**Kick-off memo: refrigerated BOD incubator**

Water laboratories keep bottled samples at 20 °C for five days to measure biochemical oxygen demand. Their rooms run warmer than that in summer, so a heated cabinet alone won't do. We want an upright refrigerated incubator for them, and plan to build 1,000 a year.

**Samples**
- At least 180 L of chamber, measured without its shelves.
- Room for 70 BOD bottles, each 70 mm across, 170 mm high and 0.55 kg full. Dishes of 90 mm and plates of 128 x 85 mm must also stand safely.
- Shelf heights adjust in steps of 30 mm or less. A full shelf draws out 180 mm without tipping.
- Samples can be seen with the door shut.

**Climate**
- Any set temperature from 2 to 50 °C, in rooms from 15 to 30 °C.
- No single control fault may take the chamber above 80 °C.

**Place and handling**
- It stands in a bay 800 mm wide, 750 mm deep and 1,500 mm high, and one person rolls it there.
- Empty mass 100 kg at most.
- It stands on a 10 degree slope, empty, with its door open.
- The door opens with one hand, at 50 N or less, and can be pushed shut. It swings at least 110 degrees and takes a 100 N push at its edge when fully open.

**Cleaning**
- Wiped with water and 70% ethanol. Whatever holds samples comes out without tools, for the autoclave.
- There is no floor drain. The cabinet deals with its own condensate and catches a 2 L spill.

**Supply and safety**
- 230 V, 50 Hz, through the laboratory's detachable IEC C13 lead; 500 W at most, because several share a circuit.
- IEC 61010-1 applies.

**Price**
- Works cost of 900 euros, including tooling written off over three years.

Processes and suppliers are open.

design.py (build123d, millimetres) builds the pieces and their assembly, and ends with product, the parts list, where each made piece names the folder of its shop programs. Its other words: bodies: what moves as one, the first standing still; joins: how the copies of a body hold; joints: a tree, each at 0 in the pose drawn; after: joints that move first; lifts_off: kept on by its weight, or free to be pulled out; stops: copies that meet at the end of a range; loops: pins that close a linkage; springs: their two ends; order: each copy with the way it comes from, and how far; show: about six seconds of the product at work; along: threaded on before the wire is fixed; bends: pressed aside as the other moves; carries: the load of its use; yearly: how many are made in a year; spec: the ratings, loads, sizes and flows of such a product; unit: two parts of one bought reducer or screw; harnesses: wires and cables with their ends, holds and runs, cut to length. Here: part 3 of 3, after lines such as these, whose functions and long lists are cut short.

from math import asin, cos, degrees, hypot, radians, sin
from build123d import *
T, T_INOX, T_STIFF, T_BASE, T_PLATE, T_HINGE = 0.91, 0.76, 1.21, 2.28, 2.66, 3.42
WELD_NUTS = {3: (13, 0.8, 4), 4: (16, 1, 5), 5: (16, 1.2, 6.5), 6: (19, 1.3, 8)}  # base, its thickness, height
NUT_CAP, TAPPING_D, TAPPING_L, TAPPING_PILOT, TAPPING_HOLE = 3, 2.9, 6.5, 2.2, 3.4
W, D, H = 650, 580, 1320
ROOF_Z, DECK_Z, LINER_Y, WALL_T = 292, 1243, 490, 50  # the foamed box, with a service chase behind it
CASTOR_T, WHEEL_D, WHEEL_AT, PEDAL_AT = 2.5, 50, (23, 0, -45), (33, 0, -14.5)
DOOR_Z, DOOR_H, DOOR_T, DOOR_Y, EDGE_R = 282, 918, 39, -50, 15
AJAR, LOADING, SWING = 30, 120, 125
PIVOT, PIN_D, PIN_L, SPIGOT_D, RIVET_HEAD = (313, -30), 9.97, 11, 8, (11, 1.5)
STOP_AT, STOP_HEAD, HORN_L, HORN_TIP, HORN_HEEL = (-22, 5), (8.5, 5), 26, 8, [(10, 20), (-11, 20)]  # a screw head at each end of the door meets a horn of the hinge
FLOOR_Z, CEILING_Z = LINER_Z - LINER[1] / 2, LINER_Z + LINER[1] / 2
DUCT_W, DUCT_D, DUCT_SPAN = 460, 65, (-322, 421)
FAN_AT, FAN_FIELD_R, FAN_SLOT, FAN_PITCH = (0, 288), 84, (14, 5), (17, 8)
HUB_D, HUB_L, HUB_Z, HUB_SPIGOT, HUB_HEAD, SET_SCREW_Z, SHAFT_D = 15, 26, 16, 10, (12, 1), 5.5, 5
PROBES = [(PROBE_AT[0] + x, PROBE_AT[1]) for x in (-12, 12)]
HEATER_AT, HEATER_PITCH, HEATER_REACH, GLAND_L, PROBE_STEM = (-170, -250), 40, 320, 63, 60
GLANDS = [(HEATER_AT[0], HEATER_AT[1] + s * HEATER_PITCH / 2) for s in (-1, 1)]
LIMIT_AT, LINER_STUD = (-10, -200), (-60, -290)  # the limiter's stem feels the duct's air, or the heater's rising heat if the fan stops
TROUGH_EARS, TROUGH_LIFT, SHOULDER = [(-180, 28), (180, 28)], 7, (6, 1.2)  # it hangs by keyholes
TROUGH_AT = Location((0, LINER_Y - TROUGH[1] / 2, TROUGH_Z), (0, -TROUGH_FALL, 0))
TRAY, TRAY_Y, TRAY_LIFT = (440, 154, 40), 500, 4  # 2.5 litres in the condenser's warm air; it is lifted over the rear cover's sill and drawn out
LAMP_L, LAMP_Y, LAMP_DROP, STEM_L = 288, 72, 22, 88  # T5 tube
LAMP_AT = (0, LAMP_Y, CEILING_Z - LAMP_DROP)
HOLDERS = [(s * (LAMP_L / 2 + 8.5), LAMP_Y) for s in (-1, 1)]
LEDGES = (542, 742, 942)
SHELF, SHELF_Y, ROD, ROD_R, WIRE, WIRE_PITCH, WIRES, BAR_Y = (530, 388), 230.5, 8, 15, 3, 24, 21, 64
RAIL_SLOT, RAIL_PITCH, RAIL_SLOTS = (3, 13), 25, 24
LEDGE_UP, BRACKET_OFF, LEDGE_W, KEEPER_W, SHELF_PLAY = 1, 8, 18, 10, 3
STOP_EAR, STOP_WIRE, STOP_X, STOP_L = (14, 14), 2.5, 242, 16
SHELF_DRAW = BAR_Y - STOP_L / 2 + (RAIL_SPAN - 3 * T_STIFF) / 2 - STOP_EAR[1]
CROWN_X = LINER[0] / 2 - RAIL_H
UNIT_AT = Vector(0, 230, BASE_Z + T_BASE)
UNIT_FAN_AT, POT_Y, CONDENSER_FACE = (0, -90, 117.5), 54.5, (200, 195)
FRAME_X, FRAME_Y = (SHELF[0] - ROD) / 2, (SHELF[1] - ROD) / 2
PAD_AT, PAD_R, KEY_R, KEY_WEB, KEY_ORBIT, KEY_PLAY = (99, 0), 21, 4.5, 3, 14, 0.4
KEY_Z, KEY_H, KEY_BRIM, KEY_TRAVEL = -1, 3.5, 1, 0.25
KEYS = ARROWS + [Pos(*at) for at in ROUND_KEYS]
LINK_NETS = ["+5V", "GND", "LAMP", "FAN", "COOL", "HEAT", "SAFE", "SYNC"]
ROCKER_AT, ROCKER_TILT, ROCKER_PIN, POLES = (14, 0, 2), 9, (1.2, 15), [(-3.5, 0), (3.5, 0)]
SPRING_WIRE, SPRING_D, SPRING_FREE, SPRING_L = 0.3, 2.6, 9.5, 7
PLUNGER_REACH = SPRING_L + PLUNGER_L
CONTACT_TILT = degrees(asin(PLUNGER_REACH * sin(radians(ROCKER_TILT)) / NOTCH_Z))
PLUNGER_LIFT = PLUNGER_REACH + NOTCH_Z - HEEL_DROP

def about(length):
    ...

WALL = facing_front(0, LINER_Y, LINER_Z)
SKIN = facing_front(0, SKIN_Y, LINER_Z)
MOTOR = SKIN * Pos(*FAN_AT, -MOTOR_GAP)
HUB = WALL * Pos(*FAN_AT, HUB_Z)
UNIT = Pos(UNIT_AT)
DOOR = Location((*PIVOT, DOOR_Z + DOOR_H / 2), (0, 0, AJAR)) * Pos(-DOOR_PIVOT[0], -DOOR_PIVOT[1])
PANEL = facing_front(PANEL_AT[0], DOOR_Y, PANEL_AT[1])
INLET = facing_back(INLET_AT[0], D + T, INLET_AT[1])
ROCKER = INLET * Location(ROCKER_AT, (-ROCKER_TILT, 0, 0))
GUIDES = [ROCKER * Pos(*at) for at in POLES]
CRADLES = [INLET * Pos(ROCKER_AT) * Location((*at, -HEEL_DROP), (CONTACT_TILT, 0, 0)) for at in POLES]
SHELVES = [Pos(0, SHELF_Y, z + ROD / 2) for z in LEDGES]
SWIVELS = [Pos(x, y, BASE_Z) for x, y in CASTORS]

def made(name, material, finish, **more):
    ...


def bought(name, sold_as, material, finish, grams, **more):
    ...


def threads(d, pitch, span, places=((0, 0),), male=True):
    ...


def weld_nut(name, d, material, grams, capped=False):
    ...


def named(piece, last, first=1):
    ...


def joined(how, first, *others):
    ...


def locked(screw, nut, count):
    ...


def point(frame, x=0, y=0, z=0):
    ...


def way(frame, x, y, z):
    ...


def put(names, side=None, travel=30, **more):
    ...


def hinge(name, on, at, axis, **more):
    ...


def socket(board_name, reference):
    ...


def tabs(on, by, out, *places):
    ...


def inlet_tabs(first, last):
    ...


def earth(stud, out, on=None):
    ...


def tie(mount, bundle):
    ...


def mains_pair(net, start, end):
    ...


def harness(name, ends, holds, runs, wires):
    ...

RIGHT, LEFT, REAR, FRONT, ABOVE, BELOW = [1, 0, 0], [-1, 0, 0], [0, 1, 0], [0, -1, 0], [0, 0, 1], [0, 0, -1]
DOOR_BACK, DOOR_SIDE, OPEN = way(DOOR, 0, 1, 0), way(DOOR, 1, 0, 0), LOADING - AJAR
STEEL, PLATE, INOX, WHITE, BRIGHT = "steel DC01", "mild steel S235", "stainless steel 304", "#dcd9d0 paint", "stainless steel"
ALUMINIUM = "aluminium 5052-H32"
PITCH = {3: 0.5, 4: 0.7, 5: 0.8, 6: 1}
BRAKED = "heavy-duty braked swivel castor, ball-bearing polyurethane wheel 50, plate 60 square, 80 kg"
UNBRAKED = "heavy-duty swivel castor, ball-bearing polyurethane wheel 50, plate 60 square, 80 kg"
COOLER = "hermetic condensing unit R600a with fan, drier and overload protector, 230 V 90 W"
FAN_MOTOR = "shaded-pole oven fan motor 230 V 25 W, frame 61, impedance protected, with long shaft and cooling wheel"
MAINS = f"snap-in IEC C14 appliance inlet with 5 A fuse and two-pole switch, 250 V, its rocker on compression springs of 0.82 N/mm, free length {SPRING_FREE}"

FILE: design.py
SWITCH = "tactile switch 6 x 6 x 7, surface mount, 2.6 N"
CASTOR_NAMES = [(end, k) for end in ("Front", "Rear") for k in (1, 2)]
GASKET_NAMES = [(size, k) for size in ("Short", "Long") for k in (1, 2)]
SHELF_PARTS = [(f"Shelf frame-{k}", named("Shelf bar", 2 * k, 2 * k - 1), named("Shelf wire", WIRES * k, WIRES * (k - 1) + 1), named("Stop wire", 2 * k, 2 * k - 1)) for k in (1, 2, 3)]
KEY_NAMES = named("Arrow key", 4) + named("Round key", 2)
ON_BOARD = ["Actual readout-1", "Set readout-1", *named("Pilot LED", 3), *named("Key switch", 6)]
LIVE, NEUTRAL, EARTH = "0.75 mm2 brown", "0.75 mm2 blue", "0.75 mm2 green-yellow"
AMPS = {"L": 2.1, "LAMP": 0.33, "L_FAN": 0.23, "L_COOL": 0.5, "L_HEAT": 1.3}

product = {
    "name": "Biochemical BOD incubator",
    "yearly": 1000,
    "pieces": {
        **made("Base", PLATE, WHITE), **made("Shell", STEEL, WHITE), **made("Bay roof", STEEL, WHITE), **made("Deck", STEEL, WHITE),
        **made("Lid", ALUMINIUM, WHITE), **made("Rear cover", ALUMINIUM, WHITE), **made("Inlet panel", STEEL, WHITE), **made("Header", STEEL, WHITE),
        **made("Bulkhead", STEEL, "black paint"), **made("Condenser seal", "foam", "black rubber"), **made("Lagging", "foam", "black rubber"),
        **made("Cabinet foam", "foam", "#e6d9a8 plastic"), **made("Door foam", "foam", "#e6d9a8 plastic"),  # rigid polyurethane, which carries the liner and stiffens the door
        **made("Breaker", "ABS", "dark grey plastic"), **made("Lamp sleeve", "ABS", "grey plastic"), **made("Fan shroud", INOX, BRIGHT),
        **made("Liner", INOX, BRIGHT), **made("Liner back", INOX, BRIGHT), **made("Sill", INOX, BRIGHT), **made("Baffle", INOX, BRIGHT),
        **made("Trough", INOX, BRIGHT), **made("Drain", INOX, BRIGHT), **made("Drain hose", "silicone", "white rubber"), **made("Drip tray", INOX, BRIGHT),
        **made("Spout", INOX, BRIGHT), **made("Back skin", ALUMINIUM, "aluminium"), **made("Motor hood", ALUMINIUM, WHITE),
        **made("Wall sleeve", "G10 laminate", "#b9c49a plastic"), **made("Gland sleeve", "G10 laminate", "#b9c49a plastic"),
        **made("Liner block", "foam", "#e6d9a8 plastic"), **made("Tail collar", "foam", "black rubber"),
        **made("Rail", INOX, BRIGHT), **made("Shelf bracket", INOX, BRIGHT),
        **made("Shelf frame", INOX, BRIGHT), **made("Shelf bar", INOX, BRIGHT), **made("Shelf wire", INOX, BRIGHT), **made("Stop wire", INOX, BRIGHT),
        **made("Impeller", "aluminium 5052-H32", "aluminium"), **made("Impeller hub", "aluminium 6061-T4", "aluminium", set=True, threads=[{"male": False, "d": 4, "pitch": 0.7, "from": [HUB_D / 2, 0, SET_SCREW_Z], "to": [SHAFT_D / 2, 0, SET_SCREW_Z]}]),
        **made("Fin pack", "aluminium 3003-H14", "aluminium"), **made("End plate", INOX, BRIGHT),
        **made("Hairpin", "copper", "copper", set=True), **made("Return bend", "copper", "copper"), **made("Elbow", "copper", "copper"),
        **made("Capillary", "copper", "copper"), **made("Suction line", "copper", "copper"),
        **made("Door pan", STEEL, "#4a86d8 paint"), **made("Door panel", INOX, BRIGHT),
        **made("Door plate", PLATE, "#4a86d8 paint", threads=threads(5, PITCH[5], (0, T_PLATE), [STOP_AT], male=False)),
        **made("Glazing tape", "foam", "black rubber"), **made("Pane", "soda-lime glass", "clear"),  # the panes go out to be toughened
        **made("Short retainer", "PVC", "light grey plastic"), **made("Long retainer", "PVC", "light grey plastic"),
        **made("Short gasket", "rubber EPDM", "light grey rubber"), **made("Long gasket", "rubber EPDM", "light grey rubber"),
        **made("Lower hinge", PLATE, "zinc steel"), **made("Upper hinge", PLATE, "zinc steel"),
        **made("Hinge pin", INOX, BRIGHT, set=True), **made("Hinge backer", PLATE, WHITE),
        **made("Bezel", "ABS", "#3f5496 plastic"), **made("Overlay", "PET", "clear"),
        **made("Arrow key", "silicone", "#45a86e rubber"), **made("Round key", "silicone", "#45a86e rubber"),
        **made("Control board", "FR4", "green"), **made("Power board", "FR4", "green"),
        **bought("Front castor plate", BRAKED, "zinc steel", "black paint", 96), **bought("Front castor fork", BRAKED, "zinc steel", "black paint", 125),
        **bought("Front castor wheel", BRAKED, "rubber PU", "black rubber", 33), **bought("Brake pedal", BRAKED, "zinc steel", "black paint", 26),
        **bought("Rear castor plate", UNBRAKED, "zinc steel", "black paint", 96), **bought("Rear castor fork", UNBRAKED, "zinc steel", "black paint", 104),
        **bought("Rear castor wheel", UNBRAKED, "rubber PU", "black rubber", 33),
        **bought("Condenser", COOLER, "zinc steel", "black paint", 3450), **bought("Condenser fan", COOLER, "aluminium", "aluminium", 103),
        **bought("Compressor", COOLER, PLATE, "black paint", 6400), **bought("Unit pipes", COOLER, "copper", "copper", 380),
        **bought("Fan motor", FAN_MOTOR, "electrical steel", "grey steel", 540),
        **bought("Fan motor rotor", FAN_MOTOR, "steel", "steel", 104),
        **bought("Motor spacer", "aluminium round spacer M4 x 15, plain, outside 8", "aluminium", "aluminium", 1.4),
        **bought("Heater", "finned angled hairpin air heater 230 V 300 W, M14 glands 63 long", INOX, BRIGHT, 480, threads=threads(14, 1.5, (-GLAND_L, 0), [(0, y) for y in about(HEATER_PITCH)])),
        **bought("Heater seal", "soft copper sealing washer 14 x 20 x 1.5", "copper", "copper", 2.1),
        **bought("Shaft seal", "oiled felt washer 5 x 16 x 1.5", "felt", "grey felt", 0.1),  # squeezed to 1 by the motor's bearing
        **bought("Hose clip", "stepless ear clamp 10.8 to 13.3, band 7 x 0.6", INOX, BRIGHT, 1.6),
        **bought("Edge guard", "rubber grommet strip for 1 mm sheet, 375 long", "rubber EPDM", "black rubber", 4),
        **bought("Blanking grommet", "rubber blanking grommet for a hole of 100 in 1 mm sheet", "rubber EPDM", "black rubber", 25),
        **bought("Accumulator", "spun copper suction accumulator 25 x 120, necks for 5/16 inch tube", "copper", "copper", 52),
        **bought("Suction fitting", "brass lock-ring reducing elbow 3/8 x 5/16 inch, for refrigerant", "brass", "brass", 9),
        **bought("Capillary fitting", "brass lock-ring reducing connector 5/16 inch x 1.8, for refrigerant", "brass", "brass", 4.5),
        **bought("Capillary clip", "nylon pipe clip 2 mm, screw fixed", "PA6", "white plastic", 0.5, flexible=True),
        **bought("Suction clip", "nylon stand-off pipe clip 26 mm, screw fixed", "PA6", "white plastic", 6),
        **bought("Pane spacer", "warm-edge glazing spacer 25.4 x 4.8, desiccant-filled silicone foam with vapour foil, 2050 long", "silicone", "black rubber", 184),
        **bought("Pane sealant", "hot-melt butyl for insulating glass, 225 ml", "butyl rubber", "black rubber", 260),
        **bought("Trough screw", "shoulder screw M4 x 6, shoulder 6 x 1.2, stainless", INOX, BRIGHT, 2, threads=threads(4, 0.7, (0, -6))),
        **bought("Unit nut", "serrated press nut M6 for a hole of 8.5", "zinc steel", "zinc steel", 2.5, threads=threads(6, 1, (-1.8, 4), male=False)),
        **bought("Stud spacer", "stainless round spacer M4 x 50, plain, outside 8", INOX, BRIGHT, 14),
        **bought("Liner earth stud", "projection weld stud M4 x 60, head 10, stainless", INOX, BRIGHT, 6.7, threads=threads(4, 0.7, (0, WALL_T + 10))),
        **bought("Limit thermostat", "stem-type thermal cut-out, 70 C, manual reset, 10 A, stainless stem 8 x 110", "phenolic", "black plastic", 75),
        **bought("Probe", "Pt100 temperature sensor 5 x 60 on a stem M8x1 x 60, with lead", INOX, BRIGHT, 30, threads=threads(8, 1, (0, -PROBE_STEM))),
        **bought("Lamp holder", "G5 lamp holder on an M10x1 stem, its lead potted in", "PBT-GF30 V0", "white plastic", 28, threads=threads(10, 1, (60, STEM_L))),
        **bought("Holder nut", "thin panel nut M10x1, hexagon 14, 3 thick, brass", "brass", "brass", 2.3, threads=threads(10, 1, (0, 3), male=False)),
        **bought("Lamp", "LED tube lamp T5 288 mm, G5, 12 V 4 W", "glass", "white", 35),
        **bought("Bush", "flanged plain bush 10 x 12 x 7, flange 18, plastic", "PA6", "dark grey plastic", 0.56),
        **bought("Short magnet", "flexible ferrite magnet strip 9 x 3, mitred at 604", "rubber-bonded ferrite", "black rubber", 60),
        **bought("Long magnet", "flexible ferrite magnet strip 9 x 3, mitred at 892", "rubber-bonded ferrite", "black rubber", 86),
        **bought("Key switch", SWITCH, "PA6", "black plastic", 0.25), **bought("Key switch stem", SWITCH, "pom", "grey plastic", 0.06),
        **bought("Actual readout", "LED display 4 digits 14.2 mm, red, 2 V 20 mA", "epoxy", "#e0a0a8 plastic", 8),
        **bought("Set readout", "LED display 4 digits 10 mm, green, 2 V 20 mA", "epoxy", "#b4c4bc plastic", 4),
        **bought("Pilot LED", "red LED 3 mm on a spacer, 2 V 10 mA", "epoxy", "red plastic", 0.2),
        **bought("Board spacer", "round spacer M3 x 8, bore 3.2, outside 6, nylon", "PA6", "white plastic", 0.2),
        **bought("Mains inlet", MAINS, "PA6", "black plastic", 26.2), **bought("Mains rocker", MAINS, "PC", "red plastic", 1.5),
        **bought("Rocker plunger", MAINS, "PA6", "white plastic", 0.05), **bought("Contact blade", MAINS, "brass", "brass", 0.3),
        **bought("Rocker spring", MAINS, "spring steel", "steel", 0.04),
        **bought("Earth stud", "press-in stud M4 x 10 for thin sheet, head 10, stainless", INOX, BRIGHT, 1.6, threads=threads(4, 0.7, (T, 10))),
        **weld_nut("Cover nut", 4, PLATE, 2), **weld_nut("Castor nut", 6, PLATE, 4.2),
        **weld_nut("Board nut", 3, PLATE, 1.3, True), **weld_nut("Hinge nut", 5, PLATE, 3.6, True),  # capped against the foam
        **bought("Motor nut", "capped press nut M4 for thin sheet, base 16, shank 6, zinc plated", PLATE, "zinc steel", 2.6, threads=threads(4, PITCH[4], (0, WELD_NUTS[4][2] + NUT_CAP), male=False)),
        **weld_nut("Chamber nut", 4, INOX, 2.5, True),
        **bought("Lock washer", "serrated lock washer DIN 6798 A 4.3", INOX, BRIGHT, 0.14),
        **bought("Tie mount", "self-adhesive cable tie mount 19 x 19", "PA6", "white plastic", 0.7),
        **{name: {"bought": size, "finish": "zinc steel"} for name, size in (
            ("Clinch nut", "CLINCH M4"), ("Cover screw", "ISO7380 M4x8"), ("Castor screw", "ISO7380 M6x12"), ("Unit screw", "ISO7380 M6x12"),
            ("Skin screw", "TAPPING 2.9x6.5"), ("Motor screw", "ISO4762 M4x40"), ("Stop screw", "ISO4762 M5x8"),
            ("Hinge screw", "ISO7380 M5x12"), ("Bezel screw", "TAPPING 3x8"), ("Board screw", "ISO7380 M3x16"))},
        **{name: {"bought": size, "material": INOX, "finish": BRIGHT} for name, size in (
            ("Chamber screw", "ISO7380 M4x6"), ("Set screw", "ISO4026 M4x5"),
            ("Nut", "ISO4032 M4"), ("Heater nut", "ISO4035 M14x1.5"), ("Probe nut", "ISO4035 M8x1"))},
    },
    "bodies": {
        "cabinet": ["Base-1", "Shell-1"],
        "door": ["Door pan-1", "Door foam-1", "Door panel-1", "Pane spacer-1", "Pane sealant-1"] + [copy for piece in (
            "Door plate", "Bush", "Stop screw", "Pane", "Glazing tape", "Short retainer", "Long retainer", "Short gasket", "Long gasket", "Short magnet", "Long magnet") for copy in named(piece, 2)],
        "fan": ["Fan motor rotor-1", "Impeller hub-1", "Impeller-1", "Set screw-1"],
        "condenser fan": ["Condenser fan-1"],
        "mains switch": ["Mains rocker-1", *named("Rocker spring", 2)],
        **{f"plunger {k}": [f"Rocker plunger-{k}"] for k in (1, 2)},
        **{f"contact {k}": [f"Contact blade-{k}"] for k in (1, 2)},
        **{f"shelf {k}": [frame, *bars, *wires, *stops] for k, (frame, bars, wires, stops) in enumerate(SHELF_PARTS, 1)},
        **{f"key {k}": [cap, f"Key switch stem-{k}"] for k, cap in enumerate(KEY_NAMES, 1)},
        **{f"swivel {n}": [f"{end} castor fork-{k}"] for n, (end, k) in enumerate(CASTOR_NAMES, 1)},
        **{f"wheel {n}": [f"{end} castor wheel-{k}"] for n, (end, k) in enumerate(CASTOR_NAMES, 1)},
        **{f"brake {k}": [f"Brake pedal-{k}"] for k in (1, 2)},
    },
    "joins": [
        *joined("weld", "Shell-1", "Base-1", "Bay roof-1", "Deck-1", "Inlet panel-1", *named("Hinge backer", 2)),  # spot welds
        *joined("weld", "Door pan-1", *named("Door plate", 2)),  # spot welds
        *joined("weld", "Bulkhead-1", "Base-1", "Bay roof-1"),  # spot welded below, tacked above
        ["Hinge backer-1", "Bay roof-1", "weld"], ["Hinge backer-2", "Deck-1", "weld"], ["Fan shroud-1", "Baffle-1", "weld"], ["Motor hood-1", "Rear cover-1", "weld"],  # TIG
        # Projection welds
        *joined("weld", "Deck-1", *named("Board nut", 4)),
        *joined("weld", "Liner back-1", "Liner earth stud-1", *named("Chamber nut", 10)),
        *joined("weld", "Shell-1", *named("Cover nut", 12)), *joined("weld", "Base-1", *named("Castor nut", 16)),
        *joined("weld", "Hinge backer-1", *named("Hinge nut", 3)), *joined("weld", "Hinge backer-2", *named("Hinge nut", 6, 4)),
        # Thread lock
        *locked("Hinge screw", "Hinge nut", 6), *locked("Castor screw", "Castor nut", 16), *locked("Unit screw", "Unit nut", 4), *locked("Set screw", "Impeller hub", 1),
        *locked("Stop screw", "Door plate", 2),
        *joined("weld", "Liner-1", "Liner back-1", "Sill-1", "Drain-1", *named("Rail", 4)),  # TIG; the rails are spot welded
        ["Spout-1", "Trough-1", "weld"], *[["Trough-1", screw, "rests"] for screw in named("Trough screw", 2)],
        *[join for frame, bars, wires, stops in SHELF_PARTS for join in joined("weld", frame, *bars, *wires) + joined("weld", bars[1], *stops)],  # resistance welds
        *[join for _, bars, wires, _ in SHELF_PARTS for bar in bars for join in joined("weld", bar, *wires)],
        *joined("glue", "Cabinet foam-1", "Shell-1", "Liner-1", "Liner back-1", "Bay roof-1", "Deck-1", "Breaker-1", *named("Lamp sleeve", 2)),  # the foam bonds as it rises
        *joined("glue", "Cabinet foam-1", "Back skin-1", *named("Wall sleeve", 6), *named("Gland sleeve", 2)),
        *[join for sheet in ("Bay roof-1", "Liner-1") for join in joined("glue", sheet, *named("Liner block", 4))],
        *joined("glue", "Door foam-1", "Door pan-1", "Door panel-1"),
        *joined("glue", "Breaker-1", "Shell-1", "Liner-1"), ["Condenser seal-1", "Bulkhead-1", "glue"], ["Lagging-1", "Suction line-1", "glue"],
        *joined("glue", "Elbow-2", "Tail collar-1", "Tail collar-3"), ["Tail collar-2", "Elbow-3", "glue"],
        *joined("press", "Header-1", *named("Clinch nut", 4)), *joined("press", "Condenser-1", *named("Unit nut", 4)),
        *joined("press", "Deck-1", *named("Earth stud", 5)), ["Earth stud-6", "Lid-1", "press"], ["Earth stud-7", "Rear cover-1", "press"],
        *joined("press", "Back skin-1", *named("Motor nut", 2)),
        *[join for tube in named("Hairpin", 2) for join in joined("press", tube, "Fin pack-1", *named("End plate", 2))],  # by expanding the tubes
        # Refrigerant joints are torch brazed with silver alloy, simplified; the two beside the foam are pressed cold
        *joined("solder", "Hairpin-1", "Return bend-1", "Elbow-1"), *joined("solder", "Hairpin-2", "Return bend-1", "Elbow-2"),
        *joined("crimp", "Capillary fitting-1", "Elbow-2", "Capillary-1"), *joined("solder", "Accumulator-1", "Elbow-1", "Elbow-3"),
        *joined("crimp", "Suction fitting-1", "Elbow-3", "Suction line-1"),
        *joined("solder", "Unit pipes-1", "Capillary-1", "Suction line-1"), ["Capillary-1", "Suction line-1", "solder"],
        *joined("clamp", "Capillary-1", *named("Capillary clip", 2)), ["Blanking grommet-1", "Bulkhead-1", "snap"],
        ["Drain hose-1", "Drain-1", "press"], ["Hose clip-1", "Drain hose-1", "clamp"], ["Drip tray-1", "Base-1", "rests"],
        *[[f"Shelf bracket-{k + 1}", f"Rail-{k % 2 * 2 + n}", "rests"] for k in range(6) for n in (1, 2)],
        ["Impeller hub-1", "Impeller-1", "stake"], ["Hinge pin-1", "Lower hinge-1", "stake"], ["Hinge pin-2", "Upper hinge-1", "stake"],
        *[["Lamp-1", holder, "snap"] for holder in named("Lamp holder", 2)],  # its pins turn a quarter into spring contacts
        *[[f"Bush-{k}", f"Door plate-{k}", "press"] for k in (1, 2)],  # sold oversize and drawn as fitted; the hinge's leaf traps the flange
        *joined("glue", "Glazing tape-1", "Door panel-1", "Pane-1"), *joined("glue", "Glazing tape-2", "Door pan-1", "Pane-2"),
        *[join for pane in named("Pane", 2) for join in joined("glue", pane, "Pane spacer-1", "Pane sealant-1")],
        *[join for size, k in GASKET_NAMES for join in joined("glue", f"{size} retainer-{k}", "Door pan-1", "Door panel-1", "Door foam-1")],
        *[[f"{size} retainer-{k}", f"{size} gasket-{k}", "snap"] for size, k in GASKET_NAMES],
        *[join for short in named("Short gasket", 2) for join in joined("glue", short, *named("Long gasket", 2))],  # the mitres
        ["Bezel-1", "Header-1", "snap"], ["Overlay-1", "Bezel-1", "glue"], ["Mains inlet-1", "Inlet panel-1", "snap"], ["Edge guard-1", "Shell-1", "snap"],
        *joined("solder", "Control board-1", *ON_BOARD),
        *[[cap, f"Key switch stem-{k}", "press"] for k, cap in enumerate(KEY_NAMES, 1)],
        *joined("glue", "Deck-1", *named("Tie mount", 6)), *joined("glue", "Back skin-1", *named("Tie mount", 11, 7)),
    ],

    "joints": [
        hinge("door", "cabinet", [*PIVOT, DOOR_Z], ABOVE, range=[-AJAR, SWING - AJAR]),  # the magnets hold it shut; nothing holds it open
        hinge("fan", "cabinet", point(HUB), REAR),
        hinge("condenser fan", "cabinet", point(UNIT, *UNIT_FAN_AT), FRONT),  # it draws from the grille and blows over the compressor
        hinge("mains switch", "cabinet", point(ROCKER), RIGHT, range=[0, 2 * ROCKER_TILT], holds_by=["Rocker plunger-1", "Contact blade-1"]),
        *[{"name": f"plunger {k}", "type": "slide", "on": "mains switch", "moves": f"plunger {k}", "at": point(at, z=-SPRING_L), "axis": way(at, 0, 0, 1),
           "range": [0, PLUNGER_LIFT]} for k, at in enumerate(GUIDES, 1)],
        *[hinge(f"contact {k}", "cabinet", point(at), LEFT, range=[0, 2 * CONTACT_TILT]) for k, at in enumerate(CRADLES, 1)],
        *[{"name": f"shelf {k}", "type": "slide", "on": "cabinet", "moves": f"shelf {k}", "at": point(at), "axis": FRONT, "range": [0, SHELF_DRAW],
           "after": {"door": OPEN}, "lifts_off": True} for k, at in enumerate(SHELVES, 1)],
        *[{"name": f"key {k}", "type": "slide", "on": "cabinet", "moves": f"key {k}", "at": point(PANEL * at), "axis": REAR, "range": [0, KEY_TRAVEL]} for k, at in enumerate(KEYS, 1)],
        *[hinge(f"swivel {k}", "cabinet", point(at), ABOVE) for k, at in enumerate(SWIVELS, 1)],
        *[hinge(f"wheel {k}", f"swivel {k}", point(at, *WHEEL_AT), REAR) for k, at in enumerate(SWIVELS, 1)],
        *[hinge(f"brake {k}", f"swivel {k}", point(at, *PEDAL_AT), REAR, range=[0, 15], holds_by=[f"Brake pedal-{k}", f"Front castor fork-{k}"]) for k, at in enumerate(SWIVELS[:2], 1)],
    ],
    "loops": [{"between": [f"plunger {k}", f"contact {k}"], "at": point(at, z=-PLUNGER_REACH), "axis": RIGHT} for k, at in enumerate(GUIDES, 1)],
    "springs": [{"copy": f"Rocker spring-{k}", "from": ["mains switch", point(at)], "to": [f"plunger {k}", point(at, z=-SPRING_L)]} for k, at in enumerate(GUIDES, 1)],
    "stops": [
        *[{"joint": "mains switch", "at": at, "between": ["Contact blade-1", "Mains inlet-1"]} for at in (0, 2 * ROCKER_TILT)],
        {"joint": "door", "at": -AJAR, "between": ["Long gasket-1", "Shell-1"]},
        *[{"joint": "door", "at": SWING - AJAR, "between": [f"Stop screw-{k}", f"{end} hinge-1"]} for k, end in ((1, "Lower"), (2, "Upper"))],
        *[{"joint": f"shelf {k}", "at": 0, "between": [f"Shelf frame-{k}", "Baffle-1"]} for k in (1, 2, 3)],
        *[{"joint": f"shelf {k}", "at": SHELF_DRAW, "between": [f"Stop wire-{2 * k}", f"Shelf bracket-{2 * k}"]} for k in (1, 2, 3)],
    ],
    "bends": [*[[seal, f"Hinge backer-{k}"] for k in (1, 2) for seal in (f"Short gasket-{k}", "Long gasket-2")],
              *[[f"{size} gasket-{k}", "Breaker-1"] for size, k in GASKET_NAMES]],
    "order": [
        put("Shell-1"), put(named("Cover nut", 4), BELOW), put(named("Cover nut", 12, 5), FRONT),
        *[{"group": f"backer {k}", "steps": [put(f"Hinge backer-{k}"), put(named("Hinge nut", 3 * k, 3 * k - 2), REAR)]} for k in (1, 2)],
        *[put(f"@backer {k}", path=[[-60, 30, 0], [0, 570, 0]]) for k in (1, 2)],
        {"group": "deck", "steps": [put("Deck-1"), put(named("Earth stud", 5) + named("Board nut", 4), BELOW)]}, put("@deck", path=[[0, 30, 0], [0, 0, -1200]]),
        {"group": "base", "steps": [put("Base-1"), put(named("Castor nut", 16), ABOVE, 50), put("Bulkhead-1", ABOVE, 50)]},
        put("Bay roof-1", path=[[0, 30, 0], [0, 0, -250]]), put("@base", BELOW, 200), put("Inlet panel-1", REAR),
        {"group": "liner", "steps": [
            put("Liner back-1"), put(named("Chamber nut", 10), REAR), put("Liner earth stud-1", FRONT, 70), put("Liner-1", FRONT, 100),
            put(named("Rail", 4), FRONT, 450), put("Sill-1", FRONT)]},
        put("Breaker-1", REAR, 600), put(named("Liner block", 4), path=[[0, 0, 20], [0, 560, 0]]), put("@liner", REAR, 600),
        put("Drain-1", path=[[0, 0, -80], [0, 150, 0]]),
        put(["Stud spacer-1", *named("Wall sleeve", 6), *named("Gland sleeve", 2)], REAR, 100),  # the sleeves sit on pins of the foaming plug
        {"group": "back skin", "steps": [put("Back skin-1"), put(named("Motor nut", 2), FRONT)]},
        put("@back skin", path=[[0, 12, 0], [0, 0, 1050]]), put(named("Skin screw", 6), REAR, 60),
        put(named("Lamp sleeve", 2), ABOVE, 150), put("Cabinet foam-1", in_place="poured"),
        {"group": "evaporator", "steps": [
            put("Fin pack-1"), put("End plate-1", RIGHT), put("End plate-2", LEFT), put(named("Hairpin", 2), LEFT, 420),
            put(["Return bend-1", "Elbow-1", "Elbow-2"], RIGHT, 60), put("Accumulator-1", ABOVE, 90), put("Elbow-3", ABOVE)]},
        put("@evaporator", FRONT, 600), put(named("Chamber screw", 4), FRONT, 500),
        {"group": "unit", "steps": [put(["Condenser-1", "Condenser fan-1", "Compressor-1", "Unit pipes-1"]), put(named("Unit nut", 4), ABOVE, 20)]},
        put(["Condenser seal-1", "Blanking grommet-1"], REAR, 560), put("@unit", REAR, 560), put(named("Unit screw", 4), BELOW),
        put(["Suction clip-1", *named("Capillary clip", 2)], REAR, 60), put(named("Skin screw", 11, 9), REAR, 60),
        {"group": "pipes", "steps": [put("Suction line-1"), put("Capillary-1", REAR), put("Suction fitting-1", RIGHT), put("Capillary fitting-1", FRONT)]},
        put("@pipes", REAR, 200),  # the circuit is then leak tested, evacuated and charged with R600a
        put("Lagging-1", along="Suction line-1"),  # lagging and collars are slit and glued round the pipes
        *[put(f"Tail collar-{k}", along=f"Elbow-{n}") for k, n in ((1, 2), (2, 3), (3, 2))],
        put([f"{end} castor {part}-{k}" for end, k in CASTOR_NAMES for part in ("plate", "fork", "wheel")] + named("Brake pedal", 2), BELOW),
        put(named("Castor screw", 16), BELOW, 80),
        {"group": "hose", "steps": [put("Drain hose-1"), put("Hose clip-1", ABOVE)]}, put("@hose", path=[[0, 0, -18], [0, 130, 0]]),
        put(named("Heater seal", 2), FRONT, 500), put("Heater-1", FRONT, 600), put(named("Heater nut", 2), REAR, 60),
        put("Limit thermostat-1", REAR, 160), put(named("Skin screw", 8, 7), REAR, 60),
        put(named("Probe", 2), FRONT, 560), put(named("Probe nut", 2), REAR, 60),
        put(["Shaft seal-1", *named("Motor spacer", 2)], REAR, 60), put(["Fan motor-1", "Fan motor rotor-1"], REAR, 140),
        put(named("Lock washer", 10, 9), REAR, 60), put(named("Motor screw", 2), REAR, 80),
        {"group": "impeller", "steps": [put("Impeller-1"), put("Impeller hub-1", REAR)]},
        put("@impeller", FRONT, 500), put("Set screw-1", RIGHT, 10),
        {"group": "baffle", "steps": [put("Baffle-1"), put("Fan shroud-1", REAR, 70)]}, put("@baffle", FRONT, 500), put(named("Chamber screw", 8, 5), FRONT, 500),
        {"group": "trough", "steps": [put("Trough-1"), put("Spout-1", BELOW)]},
        put(named("Trough screw", 2), FRONT, 500), put("@trough", path=[way(TROUGH_AT, 0, 0, TROUGH_LIFT), [0, -100, 0], [0, 0, 40], [0, -420, 0]]),
        put(named("Lamp holder", 2), BELOW, 90), put(named("Holder nut", 2), ABOVE, 90), put("Lamp-1", BELOW, turn={"at": LAMP_AT, "axis": RIGHT, "angle": 90}),
        put(named("Board spacer", 4), ABOVE, 90), put("Power board-1", ABOVE, 90), put(named("Board screw", 4), ABOVE, 90),
        put(["Mains inlet-1", "Mains rocker-1", *named("Rocker spring", 2), *named("Rocker plunger", 2), *named("Contact blade", 2)], REAR, 50),
        put(named("Tie mount", 6), ABOVE, 90), put(named("Tie mount", 11, 7), REAR, 50), put("Edge guard-1", FRONT),
        *[put(f"Shelf bracket-{k}", turn={"at": [s * (CROWN_X + 2), SHELF_Y, z + RAIL_SLOT[1] - 2], "axis": [0, s, 0], "angle": 50}, path=[[0, 0, -3], [-s * 30, 0, 0], [0, -450, 0]])
          for k, (z, s) in enumerate(((z, s) for z in LEDGES for s in (1, -1)), 1)],
        *[{"group": f"shelf {k}", "steps": [put(frame), put(bars, ABOVE), put(wires, ABOVE), put(stops, BELOW)]} for k, (frame, bars, wires, stops) in enumerate(SHELF_PARTS, 1)],
        *[put(f"@shelf {k}", path=[[0, 1 - SHELF_DRAW, 0], [0, 0, (STOP_WIRE + SHELF_PLAY) / 2], [0, -250, 0]]) for k in (1, 2, 3)],
        *[{"group": f"{size} seal {k}", "steps": [put(f"{size} gasket-{k}"), put(f"{size} magnet-{k}", ABOVE if size == "Long" else DOOR_SIDE, 920)]} for size, k in GASKET_NAMES],
        {"group": "glazing", "steps": [put("Pane-2"), put("Pane spacer-1", DOOR_BACK), put("Pane-1", DOOR_BACK), put("Pane sealant-1", in_place="poured")]},
        {"group": "lower hinge", "steps": [put("Lower hinge-1"), put("Hinge pin-1", ABOVE)]},
        {"group": "upper hinge", "steps": [put("Upper hinge-1"), put("Hinge pin-2", BELOW)]},
        {"group": "door", "steps": [
            put("Door pan-1"), *[put(f"Door plate-{k}", path=[way(DOOR, -30, 0, z), way(DOOR, 0, 50, 0)]) for k, z in ((1, 30), (2, -30))],
            put("Glazing tape-2", DOOR_BACK, 50), put("@glazing", DOOR_BACK, 50), put("Glazing tape-1", DOOR_BACK),
            put(named("Short retainer", 2), DOOR_BACK), put(named("Long retainer", 2), DOOR_BACK), put("Door panel-1", DOOR_BACK),
            put("Door foam-1", in_place="poured"), put(["Bush-1", "Stop screw-1"], BELOW), put(["Bush-2", "Stop screw-2"], ABOVE),
            *[put(f"@{size} seal {k}", DOOR_BACK) for size, k in GASKET_NAMES], put("@lower hinge", BELOW), put("@upper hinge", ABOVE)]},
        put("@door", FRONT, 100), put(named("Hinge screw", 6), FRONT, 60),
        {"group": "keyboard", "steps": [put("Control board-1"), put(ON_BOARD + named("Key switch stem", 6), FRONT)]},
        {"group": "controller", "steps": [put("Bezel-1"), put(KEY_NAMES, REAR), put("@keyboard", REAR), put(named("Bezel screw", 4), REAR), put("Overlay-1", FRONT)]},
        {"group": "header", "steps": [put("Header-1"), *[put(named("Clinch nut", k + 1, k), path=[[0, -10, 0], [x, 0, 0], [0, 30, 0]]) for k, x in ((1, 40), (3, -40))], put("@controller", FRONT, 40)]},
        put("@header", path=[[0, 0, 2], [0, -70, 0]]),
        *[put(named(piece, first + k + 1, first + k), path=[[0, 50, 0], [x, 0, 0], [0, 0, 80]])
          for piece, first in (("Lock washer", 11), ("Cover screw", 1)) for k, x in ((0, 40), (2, -40))],
        put(named("Lock washer", 5), ABOVE, 90), put(named("Nut", 5), ABOVE, 90), put("Lock washer-8", REAR, 100), put("Nut-8", REAR, 100),
        *[{"group": cover, "steps": [put(f"{cover}-1"), put([f"Earth stud-{k}", *more], outside), put(f"Lock washer-{k}", inside), put(f"Nut-{k}", inside)]}
          for cover, k, outside, inside, *more in (("Lid", 6, ABOVE, BELOW), ("Rear cover", 7, REAR, FRONT, "Motor hood-1"))],
        put("@Rear cover", REAR), put(named("Lock washer", 26, 19), REAR), put(named("Cover screw", 16, 9), REAR),
        put("@Lid", ABOVE), put(named("Lock washer", 18, 15), ABOVE), put(named("Cover screw", 8, 5), ABOVE),
        put("Drip tray-1", path=[[0, 0, TRAY_LIFT + 1], [0, 180, 0]]),
    ],
    "harnesses": [
        harness("Switch link", {"inlet": inlet_tabs(0, 1), "switch": inlet_tabs(3, 4)}, {}, [["inlet", 50, "switch"]], mains_pair("L", "inlet", "switch")),
        harness("Mains feed", {"switch": inlet_tabs(5, 6), "board": socket("Power", "J1")}, {}, [["switch", 100, "board"]], mains_pair("L", "switch", "board")),
        harness("Earth lead", {"inlet": inlet_tabs(2, 2), "stud": earth(1, REAR)}, {}, [["inlet", 110, "stud"]], [["PE", "inlet.1", "stud.1", EARTH]]),
        # The covers' lugs are bent up from the sheet, and their leads left slack so that the covers come off
        harness("Lid earth", {"deck": earth(4, RIGHT), "lid": earth(6, [2, 0, -1])}, {}, [["deck", 240, "lid"]], [["PE", "deck.1", "lid.1", EARTH]]),
        harness("Cover earth", {"deck": earth(5, REAR), "cover": earth(7, [-2, -1, 0])}, {}, [["deck", 420, [130, 560, 1220], [135, 562, 1060], [175, 562, 1060], "cover"]], [["PE", "deck.1", "cover.1", EARTH]]),
        harness("Lamp leads",
                {"board": socket("Power", "J2"), **{f"holder{k}": tabs(f"Lamp holder-{k}", "lead", ABOVE, [*at, CEILING_Z + STEM_L]) for k, at in enumerate(HOLDERS, 1)}},
                {"front": tie(5, 4), "rear": tie(6, 4)},
                [["board", 95, "rear", 135, "front", 145, "holder1"], ["front", 470, [0, 60, 1290], "holder2"]],
                [["+12V", "board.1", "holder1.1", "AWG22 red", AMPS["LAMP"]], ["SINK_LAMP", "board.2", "holder2.1", "AWG22 black", AMPS["LAMP"]]]),
        harness("Main loom",
                {"J3": socket("Power", "J3"), "J4": socket("Power", "J4"), "J5": socket("Power", "J5"),
                 "stud2": earth(2, LEFT), "stud3": earth(3, LEFT), "liner": earth(8, ABOVE, "Liner earth stud-1"),
                 "fan": tabs("Fan motor-1", "spade 6.3", BELOW, *[point(MOTOR, x, -57, -3) for x in (-9, 9)]),
                 "limit": tabs("Limit thermostat-1", "spade 6.3", LEFT, *[point(SKIN, LIMIT_AT[0] - 22, LIMIT_AT[1] + y, -18) for y in (8, -8)]),
                 "heater": tabs("Heater-1", "flag 6.3", RIGHT, *[point(WALL, x + 3, y, -GLAND_L - 9) for x, y in GLANDS[::-1]]),
                 "unit": tabs("Compressor-1", "screw", LEFT, *[point(UNIT, -31, POT_Y + 84, z) for z in (141, 135, 129)])},
                {"deck": tie(1, 8), "top": tie(7, 8), "upper": tie(8, 8), "lower": tie(9, 7), "foot": tie(10, 5), "fork": {"at": [-95, 564, 610], "along": BELOW}},
                [["J3", 85, "deck"], ["J4", 75, "deck"], ["J5", 80, "deck"], ["stud2", 110, "deck"], ["stud3", 90, "deck"],
                 {"via": ["deck", 95, "top", 202, "upper", 322, "lower", 345, "foot", 350, [-165, 520, 265], [-140, 390, 220], "unit"], "cover": "sleeve"},
                 ["upper", 135, "fan"], ["lower", 55, "fork", 90, "limit"], ["fork", 150, "heater"], ["fork", 155, "liner"]],
                [*mains_pair("L_FAN", "J3", "fan"), *mains_pair("L_COOL", "J4", "unit"), ["PE", "stud2.1", "unit.3", EARTH], ["PE", "stud3.1", "liner.1", EARTH],
                 *[[*ends, f"{wire} silicone", AMPS["L_HEAT"]] for *ends, wire in (
                     ("L_HEAT", "J5.1", "limit.1", LIVE), ("L_LIMITED", "limit.2", "heater.1", LIVE), ("N", "J5.2", "heater.2", NEUTRAL))]]),
        harness("Probe leads",
                {**{f"probe{k}": tabs(f"Probe-{k}", "lead", REAR, *[point(WALL, x + side, y, -PROBE_STEM) for side in (-0.7, 0.7)]) for k, (x, y) in enumerate(PROBES, 1)},
                 **{f"plug{k}": {**socket("Control", f"J{k + 1}"), "keyed": colour} for k, colour in ((1, "white housing"), (2, "red housing"))}},
                {"chase": tie(11, 4), "rear": tie(2, 4), "front": tie(3, 4)},
                [["probe1", 130, "chase"], ["probe2", 110, "chase"], {"via": ["chase", 95, [20, 550, 1252], "rear", 405, "front"], "cover": "sleeve"}, ["front", 240, [-50, 45, 1270], "plug1"], ["front", 240, [-45, 40, 1280], "plug2"]],
                [[net, f"probe{k}.{pin}", f"plug{k}.{pin}", f"AWG24 {colour} PTFE", 0.001] for k in (1, 2) for pin, net, colour in ((1, f"PROBE{k}A", "red"), (2, f"PROBE{k}B", "white"))]),
        harness("Board link", {"power": socket("Power", "J6"), "control": socket("Control", "J1")}, {"tie": tie(4, 5)},
                [{"via": ["power", 370, "tie", 225, [175, 40, 1275], "control"], "cover": "sleeve"}],
                [[net, f"power.{pin}", f"control.{pin}", f"AWG24 {colour}", 0.2]
                 for pin, (net, colour) in enumerate(zip(LINK_NETS, ("red", "black", "white", "grey", "violet", "orange", "yellow", "pink")), 1)]),
    ],
    "carries": [{"on": [frame, *bars], "newtons": 210} for frame, bars, *_ in SHELF_PARTS],
    "show": [
        {"move": {"door": OPEN}, "seconds": 1.2}, {"move": {"shelf 2": 200}, "seconds": 0.8}, {"move": {"shelf 2": 0}, "seconds": 0.8},
        {"move": {"door": -AJAR}, "seconds": 1.4}, {"move": {"mains switch": 2 * ROCKER_TILT}, "seconds": 0.2}, {"light": True, "seconds": 0.4},
        {"move": {"fan": 1440, "condenser fan": 1440}, "seconds": 1.6, "steady": True},
    ],
    "spec": {
        "volts": 230, "watts": 430, "range_c": [0, 60], "hot": {"Heater-1": 200},
        "wetted": ["Liner-1", "Liner back-1", "Baffle-1", "Sill-1", "Trough-1", "Shelf frame-1", "Shelf bracket-1"], "meets": ["water", "ethanol"],
        "mates": [],  # vessels stand loose on the shelves: no face takes standard ware
        "flows": [
            {"of": "air", "in": point(WALL, 50, FAN_AT[1], DUCT_D - 8), "out": point(WALL, 0, DUCT_SPAN[0] - 10, DUCT_D - 8)},
            {"of": "air", "in": [UNIT_AT.X, 20, 195], "out": [UNIT_AT.X, D - 12, 195]},
        ],
        "acts": [
            {"act": "castor brake", "joint": "brake 1", "from": 0, "to": 15, "grip": "Brake pedal-1", "at": point(SWIVELS[0] * Pos(PEDAL_AT), 34, 0, -3.2), "hold": "Shell-1",
             "by": ["bought latch"], "curve": [[0, 5], [10, 60], [15, 20]], "source": "usual"},
            {"act": "switch on", "joint": "mains switch", "from": 0, "to": 2 * ROCKER_TILT, "grip": "Mains rocker-1", "at": point(INLET, ROCKER_AT[0], -6.5, 6), "hold": "Shell-1",
             "by": [*named("Rocker spring", 2), *[[f"Rocker plunger-{k}", f"Contact blade-{k}"] for k in (1, 2)]],
             "curve": [[0, 5], [ROCKER_TILT, 0.5], [2 * ROCKER_TILT, -4]], "source": "worked"},
            {"act": "door", "joint": "door", "from": -AJAR, "to": OPEN, "grip": "Door pan-1", "at": point(DOOR, 3 - W / 2, DOOR_T, 200), "hold": "Shell-1",
             "by": [*named("Long magnet", 2), *named("Short magnet", 2), ["Bush-1", "Hinge pin-1"], "suction"],
             "curve": [[-AJAR, 35], [0.5 - AJAR, 10], [2 - AJAR, 1], [OPEN, 0.5]], "source": "usual"},
            {"act": "drawer", "joint": "shelf 2", "from": 0, "to": 200, "grip": "Shelf frame-2", "at": point(SHELVES[1], 12, -FRAME_Y), "hold": "Shell-1",
             "by": ["weight", ["Shelf frame-2", "Shelf bracket-3"], ["Shelf frame-2", "Shelf bracket-4"]], "curve": [[0, 5.4], [5, 4], [155, 4], [200, 6.8]], "source": "worked"},
            {"act": "push the shelf home", "joint": "shelf 2", "from": 200, "to": 0, "grip": "Shelf frame-2", "at": point(SHELVES[1], 12, -FRAME_Y), "hold": "Shell-1",
             "by": ["weight", ["Shelf frame-2", "Shelf bracket-3"], ["Shelf frame-2", "Shelf bracket-4"]], "curve": [[200, 8], [155, 4], [0, 4]], "source": "worked"},
            {"act": "push shut", "joint": "door", "from": OPEN, "to": -AJAR, "grip": "Door pan-1", "at": point(DOOR, 40 - W / 2, 0, 200), "hold": "Shell-1",
             "by": [*named("Long magnet", 2), *named("Short magnet", 2), ["Bush-1", "Hinge pin-1"]],
             "curve": [[OPEN, 0.5], [2 - AJAR, 0.5], [0.5 - AJAR, -8], [-AJAR, -30]], "source": "usual"},
            {"act": "key press", "joint": "key 5", "from": 0, "to": KEY_TRAVEL, "grip": "Round key-1", "at": point(PANEL, *PAD_AT, KEY_Z + KEY_H), "hold": "Shell-1",
             "by": ["Key switch-5", "overlay film"], "curve": [[0, 0.5], [0.15, 2.8], [KEY_TRAVEL, 1.8]], "source": "switch data sheet"},
        ],
    },
}
